**Visit note: wildfire supply contractor**

The customer flies hose, pumps and water to crews on fire lines, and builds and mends its own field equipment. It needs a heavy-lift cargo drone: a battery-electric multirotor with the load slung underneath. It would build 40 a year.

**Must do**
- Carry 36 kg. Allow for 1.3 g and 30° of swing.
- Hover for 7.5 minutes with that load on 14 kW, which is what the charging trailer is planned for.
- Use the packs they own: 44.4 V, 12.5 Ah, 126 × 54 × 330 mm, 3.25 kg, 190 A continuous. Crews change them without tools.
- Take their endless slings of 5 mm wire rope, put on with one gloved hand. Let go under load within 1 s, by remote or by hand. Never let go because power fails.
- If one motor fails, land under control. It may drop the load first.
- Stop all rotors from the remote control, and from a button on the aircraft for work on the ground, without relying on the flight computer.

**Limits**
- Flying span within 2.5 × 2.5 m.
- Arms off with hand tools; the rest then fits a truck space of 1.25 × 0.95 × 1.15 m high.
- At most 46 kg with batteries, for two people to carry.
- Stands on a 15° slope. Takes a 2 g touch-down without load.
- Smoke, ash and drizzle.

**Cost:** about €14,000 each for parts and shop time, without batteries.

**Shop:** they and their regular suppliers weld, cast, mould, turn, mill, grind, cut and fold sheet, print plastics, bend tube, harden, plate, and assemble boards and looms. Nobody there lays up composites; such stock is bought.

## Design

## What 36 kg asks of the rotors

My first mass budget is 34 kg with batteries. Adding up the pieces and leads gives about 41 kg, still to be weighed, so I size for 41 + 36 = 77 kg.

- Energy: 14 kW × 0.125 h = 1,750 Wh. A pack holds 44.4 × 12.5 = 555 Wh. Three packs fall short; four hold 2,220 Wh and are drained to 79%.
- Load on the hook: 36 × 9.81 × 1.3 = 459 N.
- Touch-down: 41 × 9.81 × 2 / 4 = 201 N per leg.

## Fitting the lift into 2.5 m

| Layout, with equal arms and 40 mm between discs | Largest propeller | Result |
|---|---|---|
| Six single rotors | about 820 mm | 126 N each; the motor chosen below would have only 1.35 times that in reserve |
| Eight single rotors | about 700 mm | no more disc area than six; arms cross above the packs' corners, and there are twice as many roots |
| Four arms, a pair of rotors on each | about 1,230 mm; 810 mm chosen | 94 N each, 1.8 times in reserve |

I take the coaxial pairs. They need more power than single rotors of the same total area, but four arms cost less and leave front and rear open. Neighbouring discs stand about 0.53 m apart, which gives access to the packs.

The packs stand two in front and two behind, so 13 kg balances about the load line. Under the centre they would block the hook.

## Rotor drive

Each propeller sits directly on a 95 mm outrunner, without gearing.

| Axis | Needed | Available |
|---|---|---|
| Rotor | 4.7 N m at 3,100 rpm (estimate) | 6 N m rated, 8.5 peak |
| Hook crank | 0.5 N m at worst load (estimate) | 2 N m rated, 4 peak |

Shaft power is 8 × 4.7 × 325 rad/s = 12.2 kW, so the 14 kW needs 87% from motor and controller. Peak torque gives about 94 × 1.8 = 170 N a rotor.

Two 6001 bearings carry the ground 12 mm shaft. The one at the mounting face takes thrust both ways, because the lower motor hangs inverted. The other slides on a wave spring.

## Arms that come off

At full thrust an arm carries 340 N, 544 mm beyond its socket: 185 N m. The 40 × 1.5 carbon tube has a section modulus of 1,683 mm³, so it sees 110 MPa.

The tube enters its root socket by 96 mm and its tip clamp by 84 mm. Slits and screws close both. A lock bolt passes 6 mm above the tube's axis, so the arm locks only the right way up.

Two decks with 54 mm between them hold the roots. About the root screws the moment is 340 × 0.679 = 231 N m, or 4.1 kN of push and pull in the decks. Four M5 screws per deck share it at each root. Cut carbon plate would be lighter, but the cost aim favours 2 mm laser-cut aluminium. Twelve spacers steady the decks.

## A hook that load holds shut

A plain release pin would need at least 459 × 0.3 = 138 N to draw under load, and two hands to refit. I use a forked jaw instead. A sling pushed up into it swings it shut, and a sprung latch drops over a roller on its tail.

The latch's nose is an arc centred 1.5 mm before its pivot, so load pulls it shut with no power. With the rope at the front of the throat the roller carries 459 × 27.5 / 42 = 300 N. The servo's crank or a finger lifts the latch. The crank's full 120° takes 0.67 s.

## Standing on rough ground

Splayed legs put the skids 736 mm apart. Cross braces tie left to right. At 2 g a leg's bending at its socket is 201 × 252 mm = 51 N m, or 56 MPa in the 30 × 1.5 tube.

## Pieces and processes at 40 a year

No piece that we make reaches 1,000 a year, so I avoid tooling.

| Pieces | Material | Process and what it asks |
|---|---|---|
| Decks, seat and propeller plates, tray | 7075-T6 | laser; flat outlines |
| Battery carriers, hook cheeks | 5052-H32 | laser; floors and cheeks folded with an inside radius |
| Root sockets, tip clamps, rail clamps, yokes | 6061-T6 | milling; socket and tip slits run out on a 63 mm saw |
| Motor bases and bells, aluminium spacers, posts, mast | 6061-T6 | turning; bells and bases then get milled windows |
| Leg fittings, noses, bezels, canopy ribs, bus box | PA12 | powder printing; collars, gussets and bosses in one piece |
| Canopy panels, roof, pod plate, bus lid | polycarbonate | laser; panels folded hot |
| Jaw, latch | 42CrMo4 | laser, the jaw's roller slot milled, hardened, bores ground |
| Roller, motor shaft | stainless 420 | turned, hardened, ground |
| Bus plates | copper | laser, tinned |

Bought: carbon tubes cut and drilled, blades, motor stators and magnet rings, bearings, controllers, avionics, servo, plugs and fasteners.

## Power and leads

In hover the packs share 315 A, 79 A each. At the motors' peak each gives up to 220 A. That is below its inlet's 250 A fuse but above the pack's continuous 190 A, so full thrust is for short bursts only. Leads run from four inlets to two bus plates in a closed box, then through 125 A fuses to eight controllers.

Six phase leads wind round each arm, held by three ties, and end in one keyed plug under the deck. Light leads run inside the tube to a plug at the root. The roof button and the receiver's relay open the inlets' switches directly.

The receiver has a 5 V lead of its own from the regulator board. Fed through the flight controller, it would lose the remote stop just when that fails. Diodes let it draw on two packs' converters of 2 A each, and 1.5 A limiters keep a short in the flight controller from pulling these down.

Green lenses go on the aircraft's own right and red ones on its left. Placed by right and left as a crew faces the nose, they would make a pilot who meets the drone over a fire misread its heading.

## Building and mending

1. Fit root sockets, spacers, controllers and bus box to the lower deck; solder the bus and close the box.
2. Clamp the rails below, with the hook at the middle.
3. Add carriers, legs, braces and skids.
4. Fit the arms, complete with motors.
5. Close the upper deck; add canopy, propellers and packs.

To take off an arm, loosen three clamp screws, unscrew the phase plug, part the light plug, and remove the thumb nut and lock bolt. A pack needs only its strap and plug undone, then lifts out.

## Check against the brief

| Target | Verdict |
|---|---|
| 36 kg | 4.7 of 6 N m by estimate; to be flown |
| 7.5 min on 14 kW | 79% of the energy, but no margin on power; to be tested, and if it falls short the propellers must grow, for which the span has room |
| Their packs | met in hover: four, 79 A each, changed without tools; bursts of up to 220 A exceed the continuous 190 A: the customer has yet to confirm the 310 A peak that I assume, or the controllers must be held to 4 × 190 / 8 = 95 A each |
| Sling, one hand | to be tested with gloves |
| Release within 1 s | crank 0.67 s; to be tested loaded, by servo and by hand |
| Holds without power | latch past centre by design; to be proof-loaded at 1.3 g and 30° |
| One motor out | unloaded, its partner needs 101 of about 170 N; to be flown |
| Independent stop | remote: met by the wiring, since neither the relay nor the receiver's 5 V depends on the flight controller; button: missed by its place, though it too is wired past the flight controller (see below) |
| Span 2.5 m | met: about 2.17 m each way |
| Truck space | met: 1,110 × 796 × 1,016 mm, arms off with hex keys |
| 46 kg | about 41 kg by estimate; to be weighed |
| 15° slope | does not tip: even with the centre of mass as high as the arm tips, atan(368/809) = 24°; grip of the nylon feet to be tested |
| 2 g touch-down | tube 56 MPa if four legs share it; one skid first doubles that and one leg first quadruples it, still to be worked out against the tube maker's strength and for the printed fittings, which are then to be drop-tested |
| Smoke, ash, drizzle | open: the motors must change first (see below), then be tested |
| €14,000 | not costed: needs quotes for the bought parts and a count of shop hours before release; served by aluminium decks, four arms and printed fittings |

Trade-offs I accept, except the last two, which must change before release:
- The aircraft is 7 kg over my own budget. Choosing 2 mm aluminium over 3 mm carbon for the decks accounts for only about 0.4 kg of that.
- With one motor out and the full load, the partner would need 189 N. The load must be dropped.
- The motors are open for cooling; only bearing shields and varnish keep ash and water out. Shields don't seal against water, so the bearings must become sealed ones (2RS), and the stators' order must call for the varnish, which it doesn't yet.
- The roof button is for ground work. Nobody should reach for it past turning rotors. It must move to a stalk at one side, clear of the packs, that reaches the outer edge of the discs and comes off for the truck. No place on the frame will do: between the discs the rails reach furthest, and they end 2,170 / 2 − 537 = 548 mm inside that edge. Still to be worked out are how the stalk is held against knocks, how it is kept from shaking at the rotors' 52 Hz, and how its plug is wired: a parted plug must neither stop the rotors in flight nor leave a dead button unnoticed on the ground.

The model doesn't have the stalk yet.

design.py (build123d, millimetres) builds the pieces and their assembly, and ends with product, the parts list, where each made piece names the folder of its shop programs. Its other words: bodies: what moves as one, the first standing still; joins: how the copies of a body hold; joints: a tree, each at 0 in the pose drawn; stops: copies that meet at the end of a range; followers: pushed along until they touch; springs: their two ends; cables: drawn only; order: each copy with the way it comes from, and how far; show: about six seconds of the product at work; carries: the load of its use; yearly: how many are made in a year; spec: the ratings, loads, sizes and flows of such a product; drives: what moves each axis; tools: tool points with their payload; balances: it walks, flies, swims or balances. Part 1 of 4:

FILE: design.py
"""Heavy-lift cargo drone: eight rotors in four coaxial pairs, two battery carriers, skids and a release hook."""
import math
from functools import cache

from build123d import *


# ---------------------------------------------------------------- sizes
HOVER = 540  # soles above the floor, with the cargo hanging; all other heights count from the soles
CLEAR = {3: 3.4, 4: 4.5, 5: 5.5}  # clearance holes
PILOT = {2.9: 2.3, 3.5: 2.8}  # for tapping screws in nylon
LEAD_IN = 0.5

DECK_HALF, DECK_T, DECK_EAR = 228, 2, 56
LOWER_Z, DECK_GAP = 712, 54  # top of the lower deck, room above it
UPPER_Z = LOWER_Z + DECK_GAP + DECK_T  # top of the upper deck
SPACER_D, SPACER_AT, INNER_SPACER_AT = 8, (150, 70), (72, 45)  # the inner ones keep the upper deck from buckling
PHASE_PLUG_R, WINDOW_R, SERVICE_HOLE = 165, 115, (0, 110)  # cable holes
SMALL_GROMMET, LARGE_GROMMET = 32, 50
DECK_VENT, DECK_VENT_AT = (90, 44), 152  # lightening holes fore and aft in the upper deck
DECK_OPENINGS = [((-108, 0), (52, 64)), ((108, 0), (52, 64)), ((0, -136), (112, 104)), ((0, 163), (112, 50))]  # place and size of those in the lower deck

# Tubes: stock roll-wrapped carbon, ground outside to h9, and ordered cut to length and drilled
TUBE_D, ARM_D = 30, 40
ARM_WALL, RAIL_WALL, LEG_WALL, SKID_WALL = 1.5, 2, 1.5, 1
COLLAR_PIN = (4, 40)  # a spring pin sets each collar on its tube, and each rail in its middle clamp
RAIL_X, RAIL_Z, RAIL_L = 167, 690, 1074
CLAMP_W, CLAMP_T, CLAMP_H, CLAMP_GAP, CLAMP_BOLT = 54, 12, 20, 0.5, 21
CLAMP_YS = (-150, 0, 150)

# Arms
DIHEDRAL, ROOT_R, ROOT_Z, ARM_L = 7, 310, 730, 650
ARM_ANGLES = {"front right": -45, "rear right": 45, "rear left": 135, "front left": 225}  # the front is the visor's end; right and left as one faces it
ARM_BORE = ARM_D + 0.1
SOCKET_W, SOCKET_BACK, SOCKET_SHOULDER, SOCKET_END, SOCKET_FLOOR = 48, 60, 30, 106, 10
SLEEVE_D, KEEL_W, KEEL_DEPTH, KEEL_FROM, KEEL_R = 47, 14, 33, 58, 8.5
KEEL_SCREWS, KEEL_SCREW_Z, KEEL_SLIT_TO = (74, 85, 96), -28, 68
SIGHT_HOLES, SIGHT_D, SIGHT_Z = (44, 62, 90), 3, 6  # they show how far the tube is in
SOCKET_THROUGH, SOCKET_LEAD_D, SOCKET_LEAD_Z = 30, 10, 12
SOCKET_WINDOW, SOCKET_WINDOW_X, SOCKET_R = (50, 38), -29, 6.5
SOCKET_BOLTS = [(x, y) for x in (-48, -10) for y in (-16, 16)]
LOCK_X, LOCK_Z = 20, 6  # the bolt passes above the tube's axis, so an arm locks only the right way up
CANOPY_SCREW_X, LIGHT_LEAD_Z = -29, 10
SLIT, SAW_D = 2, 63
THUMB_D, THUMB_H, THUMB_NECK, LOCK_WASHER_T = 20, 11, 11, 1
TIP_FROM, TIP_TO, TIP_W, TIP_H, TIP_EDGE = -168, -58, 48, 52, 3.5
TIP_SLIT_TO = -120
TIP_FLOOR, TIP_THROUGH, PEG_X = -84, 34, -105
LUG_X, LUG_L, LUG_OUT, LUG_H, LUG_R, LUG_SCREW = -148, 14, 34, 16, 4.5, 28.5
ARM_TUBE_L = ARM_L + TIP_FLOOR - SOCKET_FLOOR
SEAT_T, SEAT_NECK, SEAT_NOSE, SEAT_NOSE_W, SEAT_HOLE = 4, -48, 36, 46, 24
TAIL_SCREWS = [(x, y) for x in (-77, -65) for y in (-17, 17)]
POST_Y, POST_D, POST_L = 54, 10, TIP_H - 2 * SEAT_T
NOSE_WALL, NOSE_FACE, NOSE_T = 1.6, 34, 8
BEZEL_D, BEZEL_H, LENS_D, LIGHT_BOARD_D, LIGHT_SCREW, LIGHT_GAP = 42, 9, 14, 36, 13, 1.5
BOARD_T, LIGHT_PAD = 1.6, 2.1
PHASE_D, PHASE_STEP = 5, 5.2
WIND_FROM, WIND_LEAD, WIND_TURNS = -210, 196, 1.5  # each motor's three leads wind round the arm, left-handed
CABLE_TIE_XS, CABLE_TIE, CABLE_TIE_HEAD = (-196, -370, -516), (4.8, 1.2), (7, 8, 6)

# Motors
MOTOR_D, BASE_FOOT_D, BASE_CONE, BASE_H, MOTOR_PCD = 95, 56, 9, 12, 45
BASE_WINDOW, BELL_WINDOW, SPOKES, SPOKE_W, WINDOW_CORNER = (30, 44.5), (22, 40), 6, 7, 3.5
STEM_D, STEM_TOP, STEM_BORE, STEM_LIP_D, STEM_LIP_H = 32, 46, 26, 23, 2
RIM_T, RIM_STEP, TROUGH_Z = 2, 1, 8  # the stator sits on a thin rim, with a trough between that and the stem
SHAFT_D, BEARING_D, BEARING_W, BEARING_RING = 12, 28, 8, 17.1  # bearing 6001, shielded, clearance C3
WAVE_H, SEAT_PLAY = 2, 0.02  # the lower bearing locates the rotor; the upper outer ring slides, on a wave spring of 65 N
STATOR_D, STATOR_BORE, STATOR_Z, STATOR_H, SLOTS, COIL_END = 86, 56, 16, 20, 24, 3
STATOR_YOKE, TOOTH_W, SHOE_T = 3, 4, 1.5
RING_Z, RING_TOP, RING_BORE, MAGNETS, MAGNET_W, AIR_GAP = 13, 40, 92, 28, 7.5, 0.5
BELL_UNDER, BELL_TOP, BELL_BOSS_D, PROP_PCD, PILOT_D, PILOT_H, PILOT_PLAY = 47, 54, 32, 24, 16, 4, 0.03
STATOR_GRIP, BELL_GRIP, BEARING_GRIP = 0.08, 0.04, 0.01  # interference on the rim, on the shaft, and in the lower bearing seat (M7)
BOND_GAP = 0.05  # the magnet ring is bonded, since cold would shrink the bell out of a press fit
SHAFT_WASHER_T, SHAFT_FROM = 2, 0.6  # the end stops short, so that the screw clamps the inner rings
SHAFT_HOLLOW, SHAFT_HOLLOW_L = 7, 34

# Propellers, 32 x 11 inch. Blades come as weighed pairs; each bell and propeller is spun and trimmed to G6.3 with putty that is left out
PROP_D, PROP_PITCH, PROP_HUB_D, YOKE_T = 810, 280, 36, 4
BLADE_SEAT, BLADE_ROOT_W, BLADE_ROOT_T = 35, 26, 10
BLADE_BOLT_RS, BLADE_HOLE, BLADE_BOLT_PLAY = (BLADE_SEAT - 6, BLADE_SEAT + 6), 5, 0.02  # fitted shoulder screws in reamed holes
BLADE_ROWS = [(50, 22, 8.5), (75, 36, 8), (105, 58, 7.5), (145, 70, 7), (195, 68, 6), (250, 60, 5), (305, 49, 4), (355, 37, 3), (390, 25, 2), (PROP_D / 2, 12, 1.2)]  # radius, chord, thickness
BLADE_ANGLES = [0, -15, -40, -27, 10, 165, 165, 150]  # from +x, upper and lower rotor of each arm

# Battery carriers; heights from the rails
CARRIER_Y, CARRIER_GAP, PLATE_T = 316, 108, 1.5
PLATE_TOP, PLATE_BOTTOM, PLATE_TOP_W, PLATE_BOTTOM_W, PLATE_R = 32, -324, 412, 304, 33
PLATE_NOTCH, SPIGOT_D = (256, 8), 34  # the plates hang on spigots of the leg sockets, clear of the rails
PORT_D, PORT_X, PORT_ZS = 94, 65, (-59, -199)
SLOT_PITCH, SLOT_SIZE, SLOT_ZS = 32.5, (PLATE_T + 0.4, 22), (8, -130, -270)
WALL_X, WALL_TOP, WALL_BOTTOM = 4 * SLOT_PITCH, 24, -296
WALL_PORT_D = 78
TIE_AT = [(x, z) for x in (-151, 151) for z in (-64, -181)]
FLOOR_Z, FLOOR_FLANGE, FLOOR_SCREW_Z, FLOOR_SCREW_XS = -286, 21, -298, (-97, 0, 97)
DRAIN, DRAIN_X, DRAIN_Z = (34, 2.2), 49, -292
BATTERY, BATTERY_X = (126, 54, 330), 64
PAD_T, PAD_ZS, PAD_SQUEEZE = 20, (2, -262), 2  # foam holds the packs against the outer plate
WEBBING_W, WEBBING_T, STRAP_Y, GRIP_W = 25, 2, 32, 18

# Landing gear
SPLAY, RAKE, LEG_SPAN, LEG_STOP = 17.5, 15.5, 693, 23  # rail to skid along the leg; the tube stops short of both
SKID_L, BRACE_Z, BRACE_STOP = 1110, 275, 24
FITTING_D, FITTING_BORE = 39, TUBE_D + 0.3
EAR_W, EAR_OUT, EAR_SCREW, EAR_SLIT, EAR_SEAT_D = 12, 30, 24.5, 1.5, 11
HIP_L, HIP_BOLT, HIP_SCREWS = 82, 42, (-32, 0, 32)
TEE_L, TEE_BRANCH, TEE_BOLT, TEE_SCREWS, GUSSET_T = 108, 95, 78, (-36, 0, 36), 4
TEE_SLIT_L, TEE_BOSS_D, TEE_BOSS_H = 42, 15, 20.5
FOOT_SOCKET, FOOT_BOLT, FOOT_L, FOOT_SCREWS = 88, 75, 76, (-22, 0, 22)
FOOT_NOTCH, FOOT_PIN_Y, FOOT_PIN_ANGLE = 5, -32, 38
BLOCK_W, BLOCK_H, BOLT_SEAT = 34, 22, 18.5
BLOCK_HOLLOW, BLOCK_BOSS = (21, 70, 17), 12

# Canopy
CANOPY_HALF, SKIRT_Z, KNEE_Z, ROOF_Z, CANOPY_SLOPE = 198, 772, 798, 898, 40
PANEL_T, PANEL_R, PANEL_MARGIN, PANEL_L, PANEL_NOTCH = 1.5, 3, 14.5, 152, (92, 156, 13)
PANEL_SCREW_IN, PANEL_SCREWS, SKIRT_SCREW = 13, (22, 76, 130), 11
RIB_BEAD, RIB_FLANGE, RIB_T = 16, 54, 3
ROOF_HALF, ROOF_T, VISOR_Y, VISOR_W, ROOF_SCREW = 84, 3, -170, 86, 64  # the roof drips onto the panels, below their edges
MAST_D, MAST_L, GNSS_D, GNSS_SCREW = 10, 98, 68, 29
GNSS_HUB, GNSS_HUB_H, GNSS_SOCKET, GNSS_SEAT_T, GNSS_RIB = (14, 18), 17, 14, 3, (26, 2, 10)
MAST_PIN_D, MAST_DOWEL_Y = 3, -8.5  # two pins point the compass forward
MAST_FOOT_D, MAST_FOOT_H, MAST_WASHER_T = 24, 3, 1.5  # they spread a knock over the roof
POD_Y, POD_SCREW_X, POD_H, ANTENNA_L, ANTENNA_D, ANTENNA_SWEEP, ANTENNA_RISE = -104, 14, 20, 125, 15, 26, 7
COAX_HOLE, GNSS_HOLE, GNSS_LEAD, SWITCH_AT = (0, -62), (19, 8), (12, 5), (0, 48)
ROOF_GROMMET, GNSS_LEAD_D = 10, 4
SWITCH_D, SWITCH_L, SWITCH_NUT_H = 12, 18, 3

# Electrics
ESC_X, ESC_Y, ESC_SIZE, ESC_FIN, ESC_SCREW = 198, 66, (16, 110, 48), 12, 40
ESC_PHASE_Y, ESC_PHASE_PITCH, ESC_SIGNAL_Y, ESC_SUPPLY_YS, ESC_SOCKET = 38, 8, 18, (-40, -28), 6
PHASE_BODY, PHASE_NOSE, PHASE_PITCH, PHASE_SCREW = (34, 24), (29, 19, 10), (9, 10), 17
PHASE_SOCKET_H, PHASE_PLUG_H, PHASE_EAR_T = 14, 18, 4
BUS_D, BUS_HOLE, BUS_T, BUS_PILLAR, BUS_PILLAR_R, BUS_LEAD_ANGLE = 110, 58, 1, 15, 36, 20
BOX_D, BOX_H, BOX_WALL, BOX_SCREW_R = 143, 44, 1.5, 73.5
SUPPLY_D, PACK_LEAD_D = 5, 8.5  # 10 and 6 AWG
INLET_X, INLET_Y, INLET_SIZE, INLET_SCREW, PLUG_L = 112, 174, (32, 60, 15), 12, 26
INLET_SOCKETS = {"sense": (-10, -22), "stop": (0, -22), "tap": (10, -22)}
TRAY, TRAY_T, DAMPER_AT, DAMPER_H = (120, 110), 2, (48, 36), 15
PILOT_BOX, PILOT_SCREW = (84, 46, 28), (32, 15)
RECEIVER, RECEIVER_Y = (44, 18, 9), -43
RADIO, RADIO_X, RADIO_SCREW = (56, 90, 22), 140, 35
HUB, HUB_X, HUB_SCREW, HUB_STANDOFF = (80, 120), -135, (35, 55), 10
HUB_ROWS = {"12 V": 33, "5 V B": 2, "5 V A": -29}  # one converter each
HUB_PLUGS = {"feed": 16, "5 V": 17, "12 V": 10, "signal": 7, "receiver": 10}  # heights of the latching plugs: JST VH, Micro-Fit, JST XA, JST GH, JST PA. None fits another's socket
HUB_SOCKETS = {**{f"{rail} feed": (-32, y - 16.5, "feed") for rail, y in HUB_ROWS.items()}, **{rail: (33, HUB_ROWS[rail] - 1.7, "5 V") for rail in ("5 V A", "5 V B")},
               **{f"light {k}": (x, 54.5, "12 V") for k, x in ((4, -22), (3, -11), (2, 0), (1, 11))},
               "hook": (23.5, 54.5, "12 V"), "radio": (34.5, 38, "12 V"), "hook signal": (33, 46.5, "signal"), "receiver": (33, -44, "receiver")}
LIGHT_PLUG, LEAD_FUSE, LEAD_FUSE_LAP = (20, 8, 6), (20, 10, 7), 8
CABLE_TAB, OUTLET_AT, SENSOR_Y = (-144, 604), (33, 0, -4), 300

# Hook; in its own plane, from the jaw's pivot. A spring holds the forked jaw open. A sling pushed up into the fork swings it shut,
# and the sprung latch falls over the roller on its tail. The servo's crank or a finger lifts the latch's lever, and the jaw opens, loaded or not
BEAM_L, BEAM_W, BEAM_H, BEAM_T = 396, 50, 25, 3  # a stock channel, whose web leads the swing of the cargo into the bolts
BEAM_Z = RAIL_Z - CLAMP_H - BEAM_T
HOOK_DROP, LOAD_ARM, THROAT = 94, 20, 20
CHEEK_T, CHEEK_GAP, CHEEK_FLANGE, CHEEK_W, HOOK_BOLT = 3, 14, 26, 44, (25, 13)
JAW_T, JAW_TIP, JAW_SEAT, JAW_HUB, JAW_TAIL_R, TRIGGER_TIP = 8, 38, 4, 11, 6, (-34, 24)
JAW_RANGE = (-2, 75)  # pushed home, the roller lies clear under the latch
PIVOT_D, BUSH_D, BUSH_GRIP, PLAY = 8, 10, 0.03, 0.04  # jaw, latch and roller run on PTFE-lined bushes and stainless pins
ROLLER_X, ROLLER_D, ROLLER_W, ROLLER_BORE, ROLLER_PIN_D, ROLLER_ROOM, ROLLER_SLOT_R = 42, 16, 4, 5.5, 4, 0.4, 0.5
LATCH_R, LATCH_BITE, LATCH_HEEL, LATCH_HUB, LATCH_RANGE = 36, 6, 4, 9, 30
LATCH_OFFSET = 1.5  # the nose is an arc about a point this far before the axis, so the load pulls the latch shut
LEVER_L, LEVER_UNDER, LATCH_PIN_R = 70, 5, 14
CRANK_FROM_LATCH, CRANK_R, CRANK_PIN_D, CRANK_RANGE, HORN_D = (31, -1), 8, 5, 120, 21
PIN_D, PIN_L, PIN_NECK, PIN_GRIP, PIN_R, PIN_SLOT = 5, 30, 27.6, 0.03, 22, 6
SPRING_D, SPRING_WIRE, SPRING_SPAN, SPRING_ANGLES = 8, 0.7, 70, (117, -90)  # jaw, latch
CHEEK_BOLTS = [(-32, 44), (74, -8)]
JAW_SENSOR_AT, JAW_SENSOR_L, JAW_SENSOR_GAP = (30, -5.5), 25, 0.8  # it sees the tail only within 5 degrees of shut
SERVO, SERVO_X, SERVO_LUG = (40, 20, 38), -10, 8  # the case's middle lies SERVO_X from its shaft
SERVO_SCREWS = [(SERVO_X + s * (SERVO[0] + SERVO_LUG) / 2, y) for s in (-1, 1) for y in (-5, 5)]

PAYLOAD, RELEASE_DROP = 36, 60  # kg; how far the sling falls to be clear of the hook
ROPE_D, SLING_R, SLING_L = 5, 10, 128
SNAP_D, SNAP_R, SNAP_L = 9, 20, 82  # a closed oval, without its gate
PACK_BACK, PACK_ROUND, ZIP_ANGLE = -112, 0.85, 42
POCKET, POCKET_AT, POCKET_R, BINDING_W = (285, 130, 118), (-12, -75, 142), 28, 12
PACK_ROWS = [(-122, -150, 236, 62), (-95, -200, 274, 100), (-30, -244, 278, 124), (40, -266, 244, 128), (110, -256, 206, 120), (170, -222, 168, 100), (226, -172, 138, 70)]  # height, left, right, half depth

# ---------------------------------------------------------------- helpers
X, Y, Z = Vector(1, 0, 0), Vector(0, 1, 0), Vector(0, 0, 1)
ON = (Align.CENTER, Align.CENTER, Align.MIN)
SIGNS = [(1, -1), (1, 1), (-1, 1), (-1, -1)]  # the quadrants, in the order of the arms
sin, cos, tan = (lambda a, f=f: f(math.radians(a)) for f in (math.sin, math.cos, math.tan))


def polar(r, angle):
    return r * cos(angle), r * sin(angle)


def turn(point, angle):
    return point[0] * cos(angle) - point[1] * sin(angle), point[0] * sin(angle) + point[1] * cos(angle)


def ring_of(r, count, start=0):
    return [polar(r, start + 360 * k / count) for k in range(count)]


def corners(x, y):
    return [(sx * x, sy * y) for sx, sy in SIGNS]


def facing(at, way, across=None):
    """A place at this point whose z axis is the given way."""
    return Location(Plane(Vector(at), x_dir=across, z_dir=way))


def rod(at, way, length, d, mode=Mode.ADD):
    with Locations(facing(at, way)):
        Cylinder(d / 2, length, align=ON, mode=mode)


def bore(at, way, length, d):
    rod(at, way, length, d, Mode.SUBTRACT)


def mouth(at, way, d, size=LEAD_IN):
    """The lead-in of a bore."""
    with Locations(facing(at, way)):
        Cone(d / 2 + size, d / 2 - size, 2 * size, align=ON, mode=Mode.SUBTRACT)


def circles(points, d, mode=Mode.SUBTRACT):
    with Locations(*points):
        Circle(d / 2, mode=mode)


def round_off(sketch, points, radius):
    fillet([sketch.vertices().sort_by_distance((*p, 0))[0] for p in points], radius)


def turned(profile):
    with BuildPart() as part:
        with BuildSketch(Plane.XZ):
            Polygon(*profile, align=None)
        revolve(axis=Axis.Z)
    return part.part


def plate(sketch, thickness):
    with BuildPart() as part:
        extrude(sketch, thickness, dir=Z)
    return part.part


def mirrored(piece, about):
    with BuildPart() as part:
        add(piece)
        mirror(about=about, mode=Mode.REPLACE)
    return part.part


def tube(d, wall, length, holes=()):
    """Along z from 0. Holes: place, way, diameter, depth."""
    with BuildPart() as part:
        rod((0, 0, 0), Z, length, d)
        bore((0, 0, 0), Z, length, d - 2 * wall)
        for at, way, size, depth in holes:
            bore(at, way, depth, size)
    return part.part


def cross_hole(z, way, d, tube_d=TUBE_D, beside=Vector()):
    return Z * z + beside - way * (tube_d / 2), way, d, tube_d


def thread_depth(m):
    return 2.5 * m


def pillar(d, length, m):
    """A round spacer, tapped at both ends."""
    with BuildPart() as part:
        rod((0, 0, 0), Z, length, d)
        chamfer(part.edges().filter_by(GeomType.CIRCLE), LEAD_IN)
        for z, way in ((0, Z), (length, -Z)):
            bore((0, 0, z), way, thread_depth(m), m)
            bore((0, 0, z), way, thread_depth(m) + m, TAP_DRILL[m])
    return part.part


# ---------------------------------------------------------------- standard parts
TAP_DRILL = {3: 2.5, 4: 3.3, 5: 4.2}
KEY = {3: 2, 4: 2.5, 5: 3}
CAP_HEAD = {3: (5.5, 3), 4: (7, 4), 5: (8.5, 5)}
BUTTON_HEAD = {3: (5.7, 1.65), 4: (7.6, 2.2), 5: (9.5, 2.75)}
PAN_HEAD = {2.9: (5.5, 2.4), 3.5: (6.6, 2.9)}
LOCK_NUT = {4: (7, 3.2, 5), 5: (8, 4.7, 6.2), 6: (10, 5.2, 7)}


def keyed(profile, top, key):
    with BuildPart() as part:
        add(turned(profile))
        with BuildSketch(Plane.XY.offset(top)):
            RegularPolygon(key / 2, 6, major_radius=False)
        extrude(amount=-0.6 * key, mode=Mode.SUBTRACT)
    return part.part


@cache
def make_cap_screw(m, length):
    d, h = CAP_HEAD[m]
    return keyed([(0, -length), (m / 2, -length), (m / 2, 0), (d / 2, 0), (d / 2, 0.9 * h), (0.45 * d, h), (0, h)], h, 0.8 * m)


@cache
def make_button_screw(m, length):
    d, h = BUTTON_HEAD[m]
    return keyed([(0, -length), (m / 2, -length), (m / 2, 0), (d / 2, 0), (d / 2, 0.15 * h), (0.42 * d, 0.6 * h), (0.26 * d, h), (0, h)], h, KEY[m])


@cache
def make_tapping_screw(m, length):
    d, h = PAN_HEAD[m]
    return keyed([(0, -length), (0.1 * m, -length), (m / 2, 0.8 * m - length), (m / 2, 0), (d / 2, 0), (d / 2, 0.55 * h), (0.33 * d, h), (0, h)], h, 2)


@cache
def make_set_screw(m, length):
    return keyed([(0, -length), (m / 2, -length), (m / 2, 0), (0, 0)], 0, m / 2)


@cache
def make_lock_nut(m):
    flats, body, height = LOCK_NUT[m]
    with BuildPart() as part:
        with BuildSketch():
            RegularPolygon(flats / 2, 6, major_radius=False)
        extrude(amount=body)
        rod((0, 0, 0), Z, height, 0.9 * flats)
        bore((0, 0, 0), Z, height, m)
    return part.part


@cache
def make_ring(bore_d, d, height):
    return tube(d, (d - bore_d) / 2, height)


@cache
def make_pin(d, length):
    """A dowel, or a slotted spring pin drawn solid."""
    with BuildPart() as part:
        rod((0, 0, 0), Z, length, d)
        chamfer(part.edges().filter_by(GeomType.CIRCLE), 0.1 * d)
    return part.part


@cache
def make_shoulder_screw(d, shoulder, m, thread_l, head):
    r, (head_d, h) = d / 2, head
    return keyed([(0, -shoulder - thread_l), (m / 2, -shoulder - thread_l), (m / 2, -shoulder), (r, -shoulder), (r, 0), (head_d / 2, 0), (head_d / 2, h), (0, h)], h, round(r))


@cache
def make_grommet(hole, wall=DECK_T, rim=3, lip=2, side=5):
    r, inside = hole / 2, hole / 2 - side
    return turned([(inside, -lip), (r + rim, -lip), (r + rim, 0), (r, 0), (r, wall), (r + rim, wall), (r + rim, wall + lip), (inside, wall + lip)])


@cache
def make_standoff(m, flats, height, stud=0):
    with BuildPart() as part:
        with BuildSketch():
            RegularPolygon(flats / 2, 6, major_radius=False)
        extrude(amount=height)
        bore((0, 0, 0), Z, 8 if stud else height, m)
        if stud:
            rod((0, 0, height), Z, stud, m)
    return part.part


# ---------------------------------------------------------------- motors and propellers
UPPER_SEAT, STATOR_TOP = STEM_TOP - BEARING_W, STATOR_Z + STATOR_H
WAVE_Z, TROUGH_R = UPPER_SEAT - WAVE_H, STATOR_BORE / 2 - RIM_T
STEM_R, RIM_R, MOTOR_R, SPIGOT_R = STEM_D / 2, (STATOR_BORE + STATOR_GRIP) / 2, MOTOR_D / 2, (RING_BORE - BOND_GAP) / 2
TIGHT_R, SLIDING_R = (BEARING_D - BEARING_GRIP) / 2, (BEARING_D + SEAT_PLAY) / 2
BASE_UNDERSIDE = [(BASE_FOOT_D / 2, 0), (MOTOR_R, BASE_CONE), (MOTOR_R, BASE_H)]
BASE_STEM = [(STEM_R - LEAD_IN, STEM_TOP), (STEM_R, STEM_TOP - LEAD_IN), (STEM_R, STATOR_TOP), (RIM_R - LEAD_IN, STATOR_TOP), (RIM_R, STATOR_TOP - LEAD_IN), (RIM_R, STATOR_Z),
             (STATOR_BORE / 2 + RIM_STEP, STATOR_Z), (STATOR_BORE / 2 + RIM_STEP, BASE_H), (MOTOR_R, BASE_H)]
BASE_LOWER_SEAT = [(TIGHT_R + LEAD_IN, 0), (TIGHT_R, LEAD_IN), (TIGHT_R, BEARING_W), (STEM_BORE / 2, BEARING_W), (STEM_BORE / 2, WAVE_Z - STEM_LIP_H), (STEM_LIP_D / 2, WAVE_Z - STEM_LIP_H)]
BASE_UPPER_SEAT = [(SLIDING_R + LEAD_IN, STEM_TOP), (SLIDING_R, STEM_TOP - LEAD_IN), (SLIDING_R, WAVE_Z), (STEM_LIP_D / 2, WAVE_Z)]
BELL_LIP = STATOR_TOP + 0.5
BELL_RIM = [(SPIGOT_R - LEAD_IN, BELL_LIP), (SPIGOT_R, BELL_LIP + LEAD_IN), (SPIGOT_R, RING_TOP), (MOTOR_R, RING_TOP), (MOTOR_R, RING_TOP + 3.5)]
BELL_CONE = [(BELL_BOSS_D / 2, BELL_TOP), (BELL_BOSS_D / 2, BELL_TOP - 2), (20, BELL_TOP - 2), BELL_RIM[-1]]
BELL_HOLLOW = [(44, BELL_LIP), (44, RING_TOP + 1.5), (19, BELL_UNDER), (SHAFT_D / 2, BELL_UNDER)]
MOTOR_BOLTS, PROP_BOLTS = ring_of(MOTOR_PCD / 2, 4, 45), ring_of(PROP_PCD / 2, 4, 45)
BLADE_BOLTS = [(s * r, 0) for s in (-1, 1) for r in BLADE_BOLT_RS]
SHAFT_SEAT_D, SHAFT_PRESS_D = SHAFT_D + 0.006, SHAFT_D + BELL_GRIP  # k5 under the bearings


def windows(radii):
    """Cooling windows between straight spokes."""
    with BuildSketch() as sketch:
        Circle(radii[1])
        Circle(radii[0], mode=Mode.SUBTRACT)
        with PolarLocations(radii[1] / 2, SPOKES, 180 / SPOKES):
            Rectangle(radii[1] + 2, SPOKE_W, mode=Mode.SUBTRACT)
        fillet(sketch.vertices(), WINDOW_CORNER)
    return sketch.sketch


@cache
def make_motor_base():
    with BuildPart() as part:
        add(turned(BASE_UNDERSIDE[:-1] + BASE_STEM[::-1] + BASE_UPPER_SEAT + BASE_LOWER_SEAT[::-1]))
        with BuildSketch(Plane.XY.offset(TROUGH_Z)):
            Circle(TROUGH_R)
            Circle(STEM_R, mode=Mode.SUBTRACT)
        extrude(amount=STEM_TOP, mode=Mode.SUBTRACT)
        extrude(windows(BASE_WINDOW), BASE_H, dir=Z, mode=Mode.SUBTRACT)
        for at in MOTOR_BOLTS:
            bore(at, Z, TROUGH_Z, 4)
    return part.part


@cache
def make_motor_bell():
    with BuildPart() as part:
        add(turned(BELL_RIM[:-1] + BELL_CONE[::-1] + [(SHAFT_D / 2, BELL_TOP)] + BELL_HOLLOW[::-1]))
        mouth((0, 0, BELL_TOP), -Z, SHAFT_D)
        extrude(windows(BELL_WINDOW), BELL_TOP, dir=Z, mode=Mode.SUBTRACT)
        for at in PROP_BOLTS:
            bore(at, Z, BELL_TOP, 4)
    return part.part


def shaft_profile(stock=0):
    seat, hub, pilot, top = SHAFT_SEAT_D / 2 + stock, SHAFT_PRESS_D / 2 + stock, (PILOT_D - PILOT_PLAY) / 2, BELL_TOP + PILOT_H
    return [(seat - LEAD_IN, SHAFT_FROM), (seat, SHAFT_FROM + LEAD_IN), (seat, BELL_UNDER), (hub, BELL_UNDER + LEAD_IN), (hub, BELL_TOP),
            (pilot, BELL_TOP), (pilot, top - LEAD_IN), (pilot - LEAD_IN, top)]


@cache
def make_motor_shaft():
    with BuildPart() as part:
        add(turned([(0, SHAFT_FROM), *shaft_profile(), (0, BELL_TOP + PILOT_H)]))
        bore((0, 0, SHAFT_FROM), Z, thread_depth(5), 5)
        bore((0, 0, SHAFT_FROM), Z, thread_depth(5) + 5, TAP_DRILL[5])
        bore((0, 0, BELL_TOP + PILOT_H), -Z, SHAFT_HOLLOW_L, SHAFT_HOLLOW)
    return part.part


BEARING_SPACER = (SHAFT_D + 0.2, 15, UPPER_SEAT - BEARING_W)  # bore, outside, length


def make_bearing_spacer():
    return make_ring(*BEARING_SPACER)


@cache
def make_stator():
    """Laminations with their tooth shoes, and a coil on each tooth."""
    root, shoe = STATOR_BORE / 2 + STATOR_YOKE, STATOR_D / 2 - SHOE_T
    with BuildPart() as part:
        with BuildSketch(Plane.XY.offset(STATOR_Z)):
            Circle(STATOR_D / 2)
            Circle(shoe, mode=Mode.SUBTRACT)
            with PolarLocations(STATOR_D / 2, SLOTS, 180 / SLOTS):
                Rectangle(6, 2, mode=Mode.SUBTRACT)
            Circle(root)
            with PolarLocations((root + shoe) / 2, SLOTS):
                Rectangle(shoe - root + 1, TOOTH_W)
            Circle(STATOR_BORE / 2, mode=Mode.SUBTRACT)
        extrude(amount=STATOR_H)
        with BuildSketch(Plane.XY.offset(STATOR_Z - COIL_END)):
            with PolarLocations(0, SLOTS):
                Polygon((root + 0.5, -3.6), (shoe - 0.5, -4.8), (shoe - 0.5, 4.8), (root + 0.5, 3.6), align=None)
        extrude(amount=STATOR_H + 2 * COIL_END)
    return part.part


@cache
def make_magnet_ring():
    with BuildPart() as part:
        with BuildSketch(Plane.XY.offset(RING_Z)):
            Circle(MOTOR_R)
            Circle(RING_BORE / 2, mode=Mode.SUBTRACT)
        extrude(amount=RING_TOP - RING_Z)
        with BuildSketch(Plane.XY.offset(STATOR_Z)):
            with PolarLocations(STATOR_D / 2 + AIR_GAP, MAGNETS):
                Rectangle(3, MAGNET_W, align=(Align.MIN, Align.CENTER))
        extrude(amount=STATOR_H)
    return part.part


def prop_outline():
    with BuildSketch() as sketch:
        SlotCenterToCenter(2 * BLADE_SEAT, BLADE_ROOT_W)
        Circle(PROP_HUB_D / 2)
        fillet([v for v in sketch.vertices() if abs(v.X) < BLADE_SEAT - 1], 12)
    return sketch.sketch


def prop_flat():
    with BuildSketch() as sketch:
        add(prop_outline())
        circles(PROP_BOLTS, CLEAR[4])
        circles(BLADE_BOLTS, BLADE_HOLE + 0.3)
        circles([(0, 0)], 10)
    return sketch.sketch


YOKE_H = YOKE_T + BLADE_ROOT_T
BLADE_BOLT = (BLADE_HOLE - BLADE_BOLT_PLAY, YOKE_H + 2, 4, 9, (9, 2.5))  # shoulder and its length, thread and its length, head


@cache
def make_prop_yoke():
    with BuildPart() as part:
        extrude(prop_outline(), YOKE_T, dir=Z)
        rod((0, 0, 0), Z, YOKE_H, BELL_BOSS_D)
        bore((0, 0, 0), Z, YOKE_H, PILOT_D)
        mouth((0, 0, 0), Z, PILOT_D)
        for at in PROP_BOLTS:
            bore(at, Z, YOKE_H, CLEAR[4])
        for at in BLADE_BOLTS:
            bore(at, Z, YOKE_T, BLADE_HOLE)
    return part.part


@cache
def make_prop_plate():
    return plate(prop_flat(), SEAT_T)


@cache
def make_ccw_blade():
    """Along +x from the rotor axis, leading edge toward +y; its root lies about z = 0."""
    foil = [(0.4, 0), (0.33, 0.36), (0.1, 0.6), (-0.25, 0.45), (-0.52, 0.14), (-0.6, -0.02), (-0.5, -0.08), (-0.25, -0.2), (0.1, -0.36), (0.33, -0.28)]
    with BuildPart() as part:
        for r, chord, thick in BLADE_ROWS:
            twist = min(math.degrees(math.atan(PROP_PITCH / (2 * math.pi * r))), 0.36 * (r - BLADE_ROWS[0][0]))
            with BuildSketch(Plane.YZ.offset(r)):
                with BuildLine():
                    Spline(*[turn((chord * (u + 0.1), thick * (v - 0.12)), twist) for u, v in foil], periodic=True)
                make_face()
        loft()
        with BuildSketch():
            with Locations((BLADE_SEAT + 5, 0)):
                SlotCenterToCenter(10, BLADE_ROOT_W)
            circles([(r, 0) for r in BLADE_BOLT_RS], BLADE_HOLE)
        extrude(amount=BLADE_ROOT_T / 2, both=True)
    return part.part


@cache
def make_cw_blade():
    return mirrored(make_ccw_blade(), Plane.XZ)


# ---------------------------------------------------------------- arm tips; x runs outward along the arm from the rotor axis
LUG_SCREWS, POSTS = [(LUG_X, -LUG_SCREW), (LUG_X, LUG_SCREW)], [(0, -POST_Y), (0, POST_Y)]
LIGHT_SCREWS = [(-LIGHT_SCREW, 0), (LIGHT_SCREW, 0)]
TIP_SAW_Y = ARM_D / 2 - 6 + SAW_D / 2


def tip_outline(lugs=False):
    with BuildSketch() as sketch:
        with Locations(((TIP_FROM + TIP_TO) / 2, 0)):
            Rectangle(TIP_TO - TIP_FROM, TIP_W)
        chamfer(sketch.vertices().group_by(Axis.X)[0], TIP_EDGE)
        if lugs:
            with Locations((LUG_X, 0)):
                RectangleRounded(LUG_L, 2 * LUG_OUT, LUG_R)
            round_off(sketch, [(LUG_X + x, y) for x, y in corners(LUG_L / 2, TIP_W / 2)], LUG_R)
    return sketch.sketch


@cache
def make_tip_clamp():
    with BuildPart() as part:
        extrude(tip_outline(), TIP_H / 2, dir=Z, both=True)
        rims = part.edges().group_by(Axis.Z)
        chamfer([e for e in rims[0] + rims[-1] if e.center().X < TIP_TO - 1], TIP_EDGE)
        extrude(tip_outline(lugs=True), LUG_H / 2, dir=Z, both=True)
        with Locations(*[(TIP_FLOOR, 0, s * TIP_H / 2) for s in (-1, 1)]):  # rebates for the seat plates
            Box(TIP_H, TIP_H, 2 * SEAT_T, align=(Align.MIN, Align.CENTER, Align.CENTER), mode=Mode.SUBTRACT)
        bore((TIP_FROM, 0, 0), X, TIP_FLOOR - TIP_FROM, ARM_BORE)
        bore((TIP_FROM, 0, 0), X, TIP_TO - TIP_FROM, TIP_THROUGH)
        mouth((TIP_FROM, 0, 0), X, ARM_BORE)
        with BuildSketch():  # the slits run out on the saw's radius
            with Locations(*[(TIP_SLIT_TO - SAW_D / 2, s * TIP_SAW_Y) for s in (-1, 1)]):
                SlotCenterToCenter(SAW_D, SAW_D)
        extrude(amount=SLIT / 2, both=True, mode=Mode.SUBTRACT)
        for at in LUG_SCREWS:
            bore(at, Z, LUG_H, 4)
            bore(at, -Z, LUG_H, CLEAR[4])
        for at in TAIL_SCREWS:
            for s in (-1, 1):
                bore((*at, s * POST_L / 2), Z * -s, 8, 4)
                bore((*at, s * POST_L / 2), Z * -s, 11, TAP_DRILL[4])
        bore((PEG_X, 0, 0), Z, TIP_H, 4)
    return part.part


def seat_flat():
    half = [(TIP_FLOOR + 0.2, TIP_W / 2), (SEAT_NECK, TIP_W / 2), (0, POST_Y + 10), (SEAT_NOSE, SEAT_NOSE_W / 2 + 1)]
    both = lambda k: [half[k], (half[k][0], -half[k][1])]
    with BuildSketch() as sketch:
        Polygon(*half, *[(x, -y) for x, y in half[::-1]], align=None)
        for k, radius in enumerate((2, 20, 8, 6)):
            round_off(sketch, both(k), radius)
        circles([(0, 0)], SEAT_HOLE)
        circles(MOTOR_BOLTS + TAIL_SCREWS, CLEAR[4])
        circles(POSTS, CLEAR[5])
    return sketch.sketch


@cache
def make_seat_plate():
    return plate(seat_flat(), SEAT_T)


@cache
def make_post():
    return pillar(POST_D, POST_L, 5)


@cache
def make_nose():
    """A fairing that hangs on the two posts and carries the light."""
    side, w = SEAT_NOSE_W / 2, NOSE_WALL
    with BuildPart() as part:
        with BuildSketch():
            Polygon((3, POST_Y + 4), (NOSE_FACE, side), (NOSE_FACE, -side), (3, -POST_Y - 4), (3 - w, -POST_Y - 4 + w), (NOSE_FACE - w, -side + w / 2),
                    (NOSE_FACE - w, side - w / 2), (3 - w, POST_Y + 4 - w), align=None)
            circles(POSTS, POST_D + 0.4 + 2 * w, Mode.ADD)
            circles(POSTS, POST_D + 0.4)
        extrude(amount=POST_L / 2 - 0.2, both=True)
        for y, _ in LIGHT_SCREWS:
            rod((NOSE_FACE - NOSE_T, y, 0), X, NOSE_T + LIGHT_GAP, 7)
            bore((NOSE_FACE - NOSE_T, y, 0), X, NOSE_T + LIGHT_GAP, PILOT[2.9])
        bore((NOSE_FACE, 0, LIGHT_LEAD_Z), -X, NOSE_T, 10)
    return part.part


def light_board_flat():
    with BuildSketch() as sketch:
        Circle(LIGHT_BOARD_D / 2)
        circles(LIGHT_SCREWS, 3.2)
    return sketch.sketch


@cache
def make_light_board():
    return plate(light_board_flat(), BOARD_T)


@cache
def make_light_bezel():
    r, floor = BEZEL_D / 2, BEZEL_H - 2
    with BuildPart() as part:
        add(turned([(r - 2, 0.2), (r, 0.2), (r, floor), (r - 2, BEZEL_H), (LENS_D / 2 + 0.1, BEZEL_H), (LENS_D / 2 + 0.1, floor), (r - 2, floor)]))
        for at in LIGHT_SCREWS:
            rod((*at, LIGHT_GAP + BOARD_T), Z, BEZEL_H - LIGHT_GAP - BOARD_T, 7)
            bore(at, Z, BEZEL_H, 3.2)
    return part.part


@cache
def make_lens():
    with BuildPart() as part:
        with BuildSketch(Plane.XZ):
            with BuildLine():
                Polyline((0, 5), (0, -1), (LENS_D / 2 + 1.5, -1), (LENS_D / 2 + 1.5, 0), (LENS_D / 2, 0), (LENS_D / 2, 2))
                TangentArc((0, 5), (LENS_D / 2, 2), tangent=(1, 0))
            make_face()
        revolve(axis=Axis.Z)
    return part.part


# ---------------------------------------------------------------- arms and their roots
ARM_HOLES = [cross_hole(LOCK_X - SOCKET_FLOOR, Y, 5.2, ARM_D, X * LOCK_Z), (Vector(ARM_D / 2, 0, ARM_L + PEG_X - SOCKET_FLOOR), -X, 4.2, 5)]
PHASE_R = (ARM_D + PHASE_D) / 2 + 0.2  # the leads lie on the tube
BUNDLE_R = ARM_D / 2 + PHASE_D + 0.8
SOCKET_UNDER, SOCKET_OVER = LOWER_Z - ROOT_Z, LOWER_Z + DECK_GAP - ROOT_Z
KEEL_SAW_Z = 6 - ARM_D / 2 - SAW_D / 2


@cache
def make_arm_tube():
    return tube(ARM_D, ARM_WALL, ARM_TUBE_L, ARM_HOLES)


def wound(x):
    """How far the leads have turned round the arm at this place."""
    return 360 * min(max((WIND_FROM - x) / WIND_LEAD, 0), WIND_TURNS)


def tie_section(grow):
    """Round the tube and two opposite bundles of leads."""
    r, over, half = ARM_D / 2 + grow, BUNDLE_R + grow, 26
    touch = half + math.degrees(math.acos(r / over))
    with BuildSketch() as sketch:
        with BuildLine():
            CenterArc((0, 0), over, 0, half)
            Line(polar(over, half), polar(r, touch))
            CenterArc((0, 0), r, touch, 90 - touch)
            mirror(about=Plane.YZ)
            mirror(about=Plane.XZ)
        make_face()
    return sketch.sketch


@cache
def make_cable_tie(x):
    """As it lies at this place on the arm, with its head underneath."""
    width, t = CABLE_TIE
    under_head = ARM_D / 2 if wound(x) % 180 else BUNDLE_R
    with BuildPart() as part:
        with BuildSketch():
            add(tie_section(t), rotation=wound(x))
            add(tie_section(0), rotation=wound(x), mode=Mode.SUBTRACT)
        extrude(amount=width / 2, both=True)
        with Locations((-under_head - t / 4, 0, 0)):
            Box(*CABLE_TIE_HEAD, align=(Align.MAX, Align.CENTER, Align.CENTER))
    return part.part


def level(x, z):
    """From the decks' directions into the arm's."""
    return turn((x, z), -DIHEDRAL)


def socket_side():
    half = SOCKET_W / 2
    points = [level(-SOCKET_BACK, SOCKET_UNDER), level(5, SOCKET_UNDER), (SOCKET_FLOOR + 2, -half), (KEEL_FROM, -half), (KEEL_FROM + 8, -KEEL_DEPTH),
              (SOCKET_END, -KEEL_DEPTH), (SOCKET_END, half), (SOCKET_SHOULDER - 8, half), level(0, SOCKET_OVER), level(-SOCKET_BACK, SOCKET_OVER)]
    with BuildSketch() as sketch:
        Polygon(*points, align=None)
        round_off(sketch, [points[k] for k in (1, 3, 7)], SOCKET_R)
    return sketch.sketch


def socket_window():
    with BuildSketch() as sketch:
        with Locations(level(SOCKET_WINDOW_X, (SOCKET_UNDER + SOCKET_OVER) / 2)):
            RectangleRounded(*SOCKET_WINDOW, SOCKET_R, rotation=-DIHEDRAL)
    return sketch.sketch


def sleeve_section():
    with BuildSketch() as sketch:
        Circle(SLEEVE_D / 2)
        Rectangle(KEEL_W, KEEL_DEPTH, align=(Align.CENTER, Align.MAX))
        round_off(sketch, [(s * KEEL_W / 2, -SLEEVE_D / 2) for s in (-1, 1)], KEEL_R)
    return sketch.sketch


def socket_taps():
    """Mouth, way and size of the threads for the decks and the canopy."""
    def hole(x, y, z, s, m):
        (u, w), (du, dw) = level(x, z), level(0, s)
        return Vector(u, y, w), Vector(du, 0, dw), m
    return [hole(*at, z, s, 5) for z, s in ((SOCKET_UNDER, 1), (SOCKET_OVER, -1)) for at in SOCKET_BOLTS] + [hole(CANOPY_SCREW_X, 0, SOCKET_OVER, -1, 4)]


SOCKET_WEB = (DECK_GAP - SOCKET_WINDOW[1]) / 2
SOCKET_WALL = SOCKET_BACK + SOCKET_WINDOW_X - SOCKET_WINDOW[0] / 2
SOCKET_LEAD_HOLE = (Vector(-SOCKET_BACK, 0, SOCKET_LEAD_Z).rotate(Axis.Y, DIHEDRAL), X.rotate(Axis.Y, DIHEDRAL), SOCKET_LEAD_D, SOCKET_WALL + 4)


@cache
def make_root_socket():
    with BuildPart() as part:
        with Locations((SOCKET_SHOULDER, 0, 0)):
            Box(200, SOCKET_W, 200, align=(Align.MAX, Align.CENTER, Align.CENTER))
        with BuildSketch(Plane.YZ):
            add(sleeve_section())
        extrude(amount=SOCKET_END)
        with BuildSketch(Plane.XZ):
            add(socket_side())
            add(socket_window(), mode=Mode.SUBTRACT)
        extrude(amount=SOCKET_W, both=True, mode=Mode.INTERSECT)
        bore((SOCKET_FLOOR, 0, 0), X, SOCKET_END, ARM_BORE)
        bore((-12, 0, 0), X, SOCKET_END, SOCKET_THROUGH)
        mouth((SOCKET_END, 0, 0), -X, ARM_BORE)
        with BuildSketch(Plane.XZ):
            with Locations((KEEL_SLIT_TO + SAW_D / 2, KEEL_SAW_Z)):
                SlotCenterToCenter(SAW_D, SAW_D)
        extrude(amount=SLIT / 2, both=True, mode=Mode.SUBTRACT)
        for x in KEEL_SCREWS:
            bore((x, 0, KEEL_SCREW_Z), -Y, SOCKET_W, 4)
            bore((x, 0, KEEL_SCREW_Z), Y, SOCKET_W, CLEAR[4])
            bore((x, KEEL_W / 2, KEEL_SCREW_Z), Y, SOCKET_W, 8)
        bore((LOCK_X, -SOCKET_W / 2, LOCK_Z), Y, SOCKET_W, 5.2)
        for x in SIGHT_HOLES:
            bore((x, 0, SIGHT_Z), Y, SOCKET_W, SIGHT_D)
        for at, way, m in socket_taps():
            bore(at, way, SOCKET_WEB + 3, m)
        at, way, d, depth = SOCKET_LEAD_HOLE
        bore(at, way, depth, d)
    return part.part


THUMB_PROFILE = [(THUMB_NECK / 2, 0), (THUMB_NECK / 2, 4), (THUMB_D / 2 - 1, 4), (THUMB_D / 2, 5), (THUMB_D / 2, THUMB_H - 1), (THUMB_D / 2 - 1, THUMB_H)]


@cache
def make_thumb_nut():
    return turned([(2.5, 0), *THUMB_PROFILE, (2.5, THUMB_H)])


# ---------------------------------------------------------------- centre frame
def on_diagonals(points):
    return [turn(p, a) for a in ARM_ANGLES.values() for p in points]


def on_sides(points):
    return [turn((x, s * y), a) for a in (0, 90, 180, 270) for s in (-1, 1) for x, y in points]


DECK_BOLTS = on_diagonals([(ROOT_R + x, y) for x, y in SOCKET_BOLTS])
CANOPY_SCREWS = on_diagonals([(ROOT_R + CANOPY_SCREW_X, 0)])
DECK_SPACERS = on_sides([SPACER_AT]) + corners(*INNER_SPACER_AT)
ESC_SCREWS = on_sides([(ESC_X + ESC_SIZE[0] / 2, ESC_Y + s * ESC_SCREW) for s in (-1, 1)])
CLAMPS = [(s * RAIL_X, y) for y in CLAMP_YS for s in (-1, 1)]
CLAMP_BOLTS = [(x + s * CLAMP_BOLT, y) for x, y in CLAMPS for s in (-1, 1)]
BUS_PILLARS = ring_of(BUS_PILLAR_R, 4)
WINDOWS, PHASE_SCREWS = on_diagonals([(WINDOW_R, 0)]), [(0, -PHASE_SCREW), (0, PHASE_SCREW)]
PHASE_SOCKET_SCREWS = on_diagonals([(PHASE_PLUG_R, y) for _, y in PHASE_SCREWS])
INLET_SCREWS = [(x, y + s * INLET_SCREW) for x, y in corners(INLET_X, INLET_Y) for s in (-1, 1)]
RADIO_SCREWS = [(RADIO_X, s * RADIO_SCREW) for s in (-1, 1)]
HUB_SCREWS = [(HUB_X + x, y) for x, y in corners(*HUB_SCREW)]
DAMPERS = corners(*DAMPER_AT)


def deck_outline():
    neck = DECK_HALF * math.sqrt(2) - DECK_EAR / 2
    with BuildSketch() as sketch:
        Polygon(*on_diagonals([(neck, -DECK_EAR / 2), (ROOT_R, -DECK_EAR / 2), (ROOT_R, DECK_EAR / 2), (neck, DECK_EAR / 2)]), align=None)
        fillet(sketch.vertices(), 5)
        circles(DECK_BOLTS, CLEAR[5])
        circles(DECK_SPACERS, CLEAR[4])
        circles([SERVICE_HOLE], SMALL_GROMMET)
    return sketch.sketch


def lower_deck_flat():
    with BuildSketch() as sketch:
        add(deck_outline())
        circles(CLAMP_BOLTS, CLEAR[5])
        circles(ESC_SCREWS + BUS_PILLARS, CLEAR[4])
        circles(PHASE_SOCKET_SCREWS, CLEAR[3])
        with PolarLocations(PHASE_PLUG_R, 4, 45):
            RectangleRounded(PHASE_NOSE[0] + 0.4, PHASE_NOSE[1] + 0.4, 3, mode=Mode.SUBTRACT)
        for at, size in DECK_OPENINGS:
            with Locations(at):
                RectangleRounded(*size, 12, mode=Mode.SUBTRACT)
    return sketch.sketch


def upper_deck_flat():
    with BuildSketch() as sketch:
        add(deck_outline())
        circles(CANOPY_SCREWS, CLEAR[4])
        circles(INLET_SCREWS + RADIO_SCREWS + HUB_SCREWS + DAMPERS, CLEAR[3])
        circles(WINDOWS, LARGE_GROMMET)
        with Locations((0, -DECK_VENT_AT), (0, DECK_VENT_AT + 10)):
            SlotOverall(*DECK_VENT, mode=Mode.SUBTRACT)
        circles([(0, 0)], 70)
    return sketch.sketch


@cache
def make_lower_deck():
    return plate(lower_deck_flat(), DECK_T)

@cache
def make_upper_deck():
    return plate(upper_deck_flat(), DECK_T)


@cache
def make_deck_spacer():
    return pillar(SPACER_D, DECK_GAP, 4)


RAIL_HOLES = [cross_hole(RAIL_L / 2, Y, COLLAR_PIN[0])] + [cross_hole(RAIL_L / 2 + s * CARRIER_Y, Vector(polar(1, -SPLAY)), COLLAR_PIN[0]) for s in (-1, 1)]


@cache
def make_rail():
    return tube(TUBE_D, RAIL_WALL, RAIL_L, RAIL_HOLES)


def clamp_outline():
    with BuildSketch() as sketch:
        with Locations((0, CLAMP_GAP)):
            Rectangle(CLAMP_W, CLAMP_H - CLAMP_GAP, align=(Align.CENTER, Align.MIN))
        chamfer(sketch.vertices().group_by(Axis.Y)[-1], 1)
        Circle(TUBE_D / 2, mode=Mode.SUBTRACT)
    return sketch.sketch


@cache
def make_rail_clamp():
    """One half; two of them squeeze the rail. Their bolts take 2 N m, which the tube bears."""
    with BuildPart() as part:
        extrude(clamp_outline(), CLAMP_T / 2, dir=Z, both=True)
        for s in (-1, 1):
            bore((s * CLAMP_BOLT, 0, 0), Y, CLAMP_H, CLEAR[5])
        bore((0, 0, 0), Y, CLAMP_H, COLLAR_PIN[0])
    return part.part


# ---------------------------------------------------------------- battery carriers
FLOOR_L, PLATE_OUT = 2 * WALL_X - PLATE_T - 0.4, CARRIER_GAP / 2 + PLATE_T
TAB_ZS = (SLOT_ZS[0], SLOT_ZS[-1])


def carrier_flat():
    top, bottom = PLATE_TOP_W / 2, PLATE_BOTTOM_W / 2
    with BuildSketch() as sketch:
        Polygon((-bottom, PLATE_BOTTOM), (bottom, PLATE_BOTTOM), (top, PLATE_TOP), (-top, PLATE_TOP), align=None)
        fillet(sketch.vertices(), PLATE_R)
        with Locations((0, PLATE_TOP)):
            RectangleRounded(PLATE_NOTCH[0], 2 * PLATE_NOTCH[1], 2, mode=Mode.SUBTRACT)
        circles([(-RAIL_X, 0), (RAIL_X, 0)], SPIGOT_D + 0.3)
        circles([(s * PORT_X, z) for s in (-1, 1) for z in PORT_ZS], PORT_D)
        circles(TIE_AT + [(x, FLOOR_SCREW_Z) for x in FLOOR_SCREW_XS], CLEAR[4])
        with Locations(*[(s * k * SLOT_PITCH, z) for s in (-1, 1) for z in SLOT_ZS for k in (1, 2, 3, 4) if k < 4 or z in TAB_ZS]):
            Rectangle(*SLOT_SIZE, mode=Mode.SUBTRACT)
        with Locations((-DRAIN_X, DRAIN_Z), (DRAIN_X, DRAIN_Z)):
            Rectangle(*DRAIN, mode=Mode.SUBTRACT)
    return sketch.sketch


@cache
def make_carrier_plate():
    return plate(carrier_flat(), PLATE_T)


def wall_flat():
    with BuildSketch() as sketch:
        with Locations((0, (WALL_TOP + WALL_BOTTOM) / 2)):
            RectangleRounded(CARRIER_GAP - 0.4, WALL_TOP - WALL_BOTTOM, 2)
        with Locations(*[(0, z) for z in TAB_ZS]):
            Rectangle(CARRIER_GAP + 2 * PLATE_T, SLOT_SIZE[1] - 0.5)
        with Locations(*[(0, z) for z in PORT_ZS]):
            SlotOverall(WALL_PORT_D + 46, WALL_PORT_D, rotation=90, mode=Mode.SUBTRACT)
    return sketch.sketch


@cache
def make_carrier_wall():
    return plate(wall_flat(), PLATE_T)


FLOOR_HOLE = FLOOR_Z - FLOOR_SCREW_Z


@cache
def make_carrier_floor():
    """A channel; it lies flanges down, with the batteries on its back."""
    with BuildPart() as part:
        with BuildSketch(Plane.YZ) as section:
            for inset, mode in ((0, Mode.ADD), (PLATE_T, Mode.SUBTRACT)):
                with Locations((0, inset)):
                    RectangleRounded(CARRIER_GAP - 2 * inset, 3 * FLOOR_FLANGE, 2 * PLATE_T - inset, align=(Align.CENTER, Align.MIN), mode=mode)
            Rectangle(2 * CARRIER_GAP, 2 * FLOOR_FLANGE, mode=Mode.INTERSECT)
        extrude(amount=FLOOR_L / 2, both=True)
        for x in FLOOR_SCREW_XS:
            bore((x, -CARRIER_GAP / 2, FLOOR_HOLE), Y, CARRIER_GAP, CLEAR[4])
    return part.part


@cache
def make_carrier_tie():
    return pillar(SPACER_D, CARRIER_GAP, 4)


BATTERY_Y, BATTERY_LEAD_Z, BATTERY_BOSS = (CARRIER_GAP - BATTERY[1]) / 2 - 0.2, BATTERY[2] - 10, 3
PAD_DEPTH = CARRIER_GAP - BATTERY[1] + PAD_SQUEEZE


@cache
def make_battery():
    """A cased pack with a webbing handle, and a lead outlet along the top of its inner face."""
    w, d, h = BATTERY
    with BuildPart() as part:
        with BuildSketch():
            RectangleRounded(w, d, 4)
        extrude(amount=h)
        with Locations((0, -d / 2, BATTERY_LEAD_Z)):
            Box(w - 2, 2 * BATTERY_BOSS + 2, 12)
        with BuildSketch(Plane.XZ.offset(d / 2 - 1)):
            with Locations((0, h)):
                SlotOverall(112, 82, rotation=90)
                SlotOverall(102, 72, rotation=90, mode=Mode.SUBTRACT)
        extrude(amount=-GRIP_W)
    return part.part


def pad_flat():
    with BuildSketch() as sketch:
        RectangleRounded(2 * BATTERY[0] - 20, PAD_DEPTH, 3)
    return sketch.sketch


@cache
def make_battery_pad():
    return plate(pad_flat(), PAD_T)


@cache
def make_battery_strap():
    """A hook-and-loop cinch strap round both packs, with a pull loop."""
    top, side, t = FLOOR_Z + BATTERY[2], WALL_X + PLATE_T / 2 + 0.2, WEBBING_T
    inner = [(-side, WALL_BOTTOM - 0.2), (side, WALL_BOTTOM - 0.2), (side, top), (-side, top)]
    with BuildPart() as part:
        with BuildSketch(Plane.XZ):
            with Locations((-52, top + 38)):
                Ellipse(56, 60)
                Ellipse(56 - t, 60 - t, mode=Mode.SUBTRACT)
            with Locations((0, (top + WALL_BOTTOM - 0.2) / 2)):
                RectangleRounded(2 * (side + t), top - WALL_BOTTOM + 0.2 + 2 * t, t)
            Polygon(*inner, align=None, mode=Mode.SUBTRACT)
        extrude(amount=WEBBING_W / 2, both=True)
    return part.part


# ---------------------------------------------------------------- landing gear; drawn for the rear right leg
LEG_WAY = Vector(sin(SPLAY) * cos(RAKE), sin(RAKE), -cos(SPLAY) * cos(RAKE))  # down the leg
LEG_OUT = Vector(cos(SPLAY), 0, sin(SPLAY))  # square to leg and rail
LEG_FORE = LEG_WAY.cross(LEG_OUT) * -1  # square to the leg, toward the end of the skid
HIP_AT = Vector(RAIL_X, CARRIER_Y, RAIL_Z)
FOOT_AT = HIP_AT + LEG_WAY * LEG_SPAN
TEE_AT = HIP_AT + LEG_WAY * ((BRACE_Z - RAIL_Z) / LEG_WAY.Z)
TEE_FRONT = X.cross(LEG_WAY).normalized()  # square to leg and brace
TEE_SIDE, TEE_UP = LEG_WAY.cross(TEE_FRONT), X.cross(TEE_FRONT)
FOOT_Y = SKID_L / 2 - FOOT_L / 2 - FOOT_AT.Y  # middle of the foot's collar
LEG_L, BRACE_L = LEG_SPAN - 2 * LEG_STOP, 2 * (TEE_AT.X - BRACE_STOP)
FOOT_PIN_AT, FOOT_PIN_WAY = Y * (FOOT_Y + FOOT_PIN_Y), Vector(cos(FOOT_PIN_ANGLE), 0, sin(FOOT_PIN_ANGLE))
LEG_HOLES = [cross_hole(HIP_BOLT - LEG_STOP, X, 4.2), cross_hole((TEE_AT - HIP_AT).length - LEG_STOP, X, COLLAR_PIN[0]), cross_hole(LEG_SPAN - FOOT_BOLT - LEG_STOP, Y, 4.2)]
SKID_HOLES = [cross_hole(SKID_L / 2 + s * (FOOT_AT + FOOT_PIN_AT).Y, Vector(polar(1, -FOOT_PIN_ANGLE)), COLLAR_PIN[0]) for s in (-1, 1)]
BRACE_HOLES = [cross_hole(z, X, 4.2) for z in (TEE_BOLT - BRACE_STOP, BRACE_L - TEE_BOLT + BRACE_STOP)]
HIP_WAY, HIP_L_ALL = Vector(0, sin(RAKE), -cos(RAKE)), CARRIER_GAP - 0.6


@cache
def make_leg():
    return tube(TUBE_D, LEG_WALL, LEG_L, LEG_HOLES)


@cache
def make_brace():
    return tube(TUBE_D, SKID_WALL, BRACE_L, BRACE_HOLES)


@cache
def make_skid():
    return tube(TUBE_D, SKID_WALL, SKID_L, SKID_HOLES)


def collar(place, length, blended=True):
    """A collar along z with a pair of ears toward +x, which may be blended into it by straight flanks."""
    with BuildSketch(mode=Mode.PRIVATE) as section:
        Circle(FITTING_D / 2)
        Rectangle(EAR_OUT, EAR_W, align=(Align.MIN, Align.CENTER))
        if blended:
            Polygon(polar(FITTING_D / 2, -35), (EAR_OUT, -EAR_W / 2), (EAR_OUT, EAR_W / 2), polar(FITTING_D / 2, 35), align=None)
    extrude(place * section.sketch, length / 2, both=True)
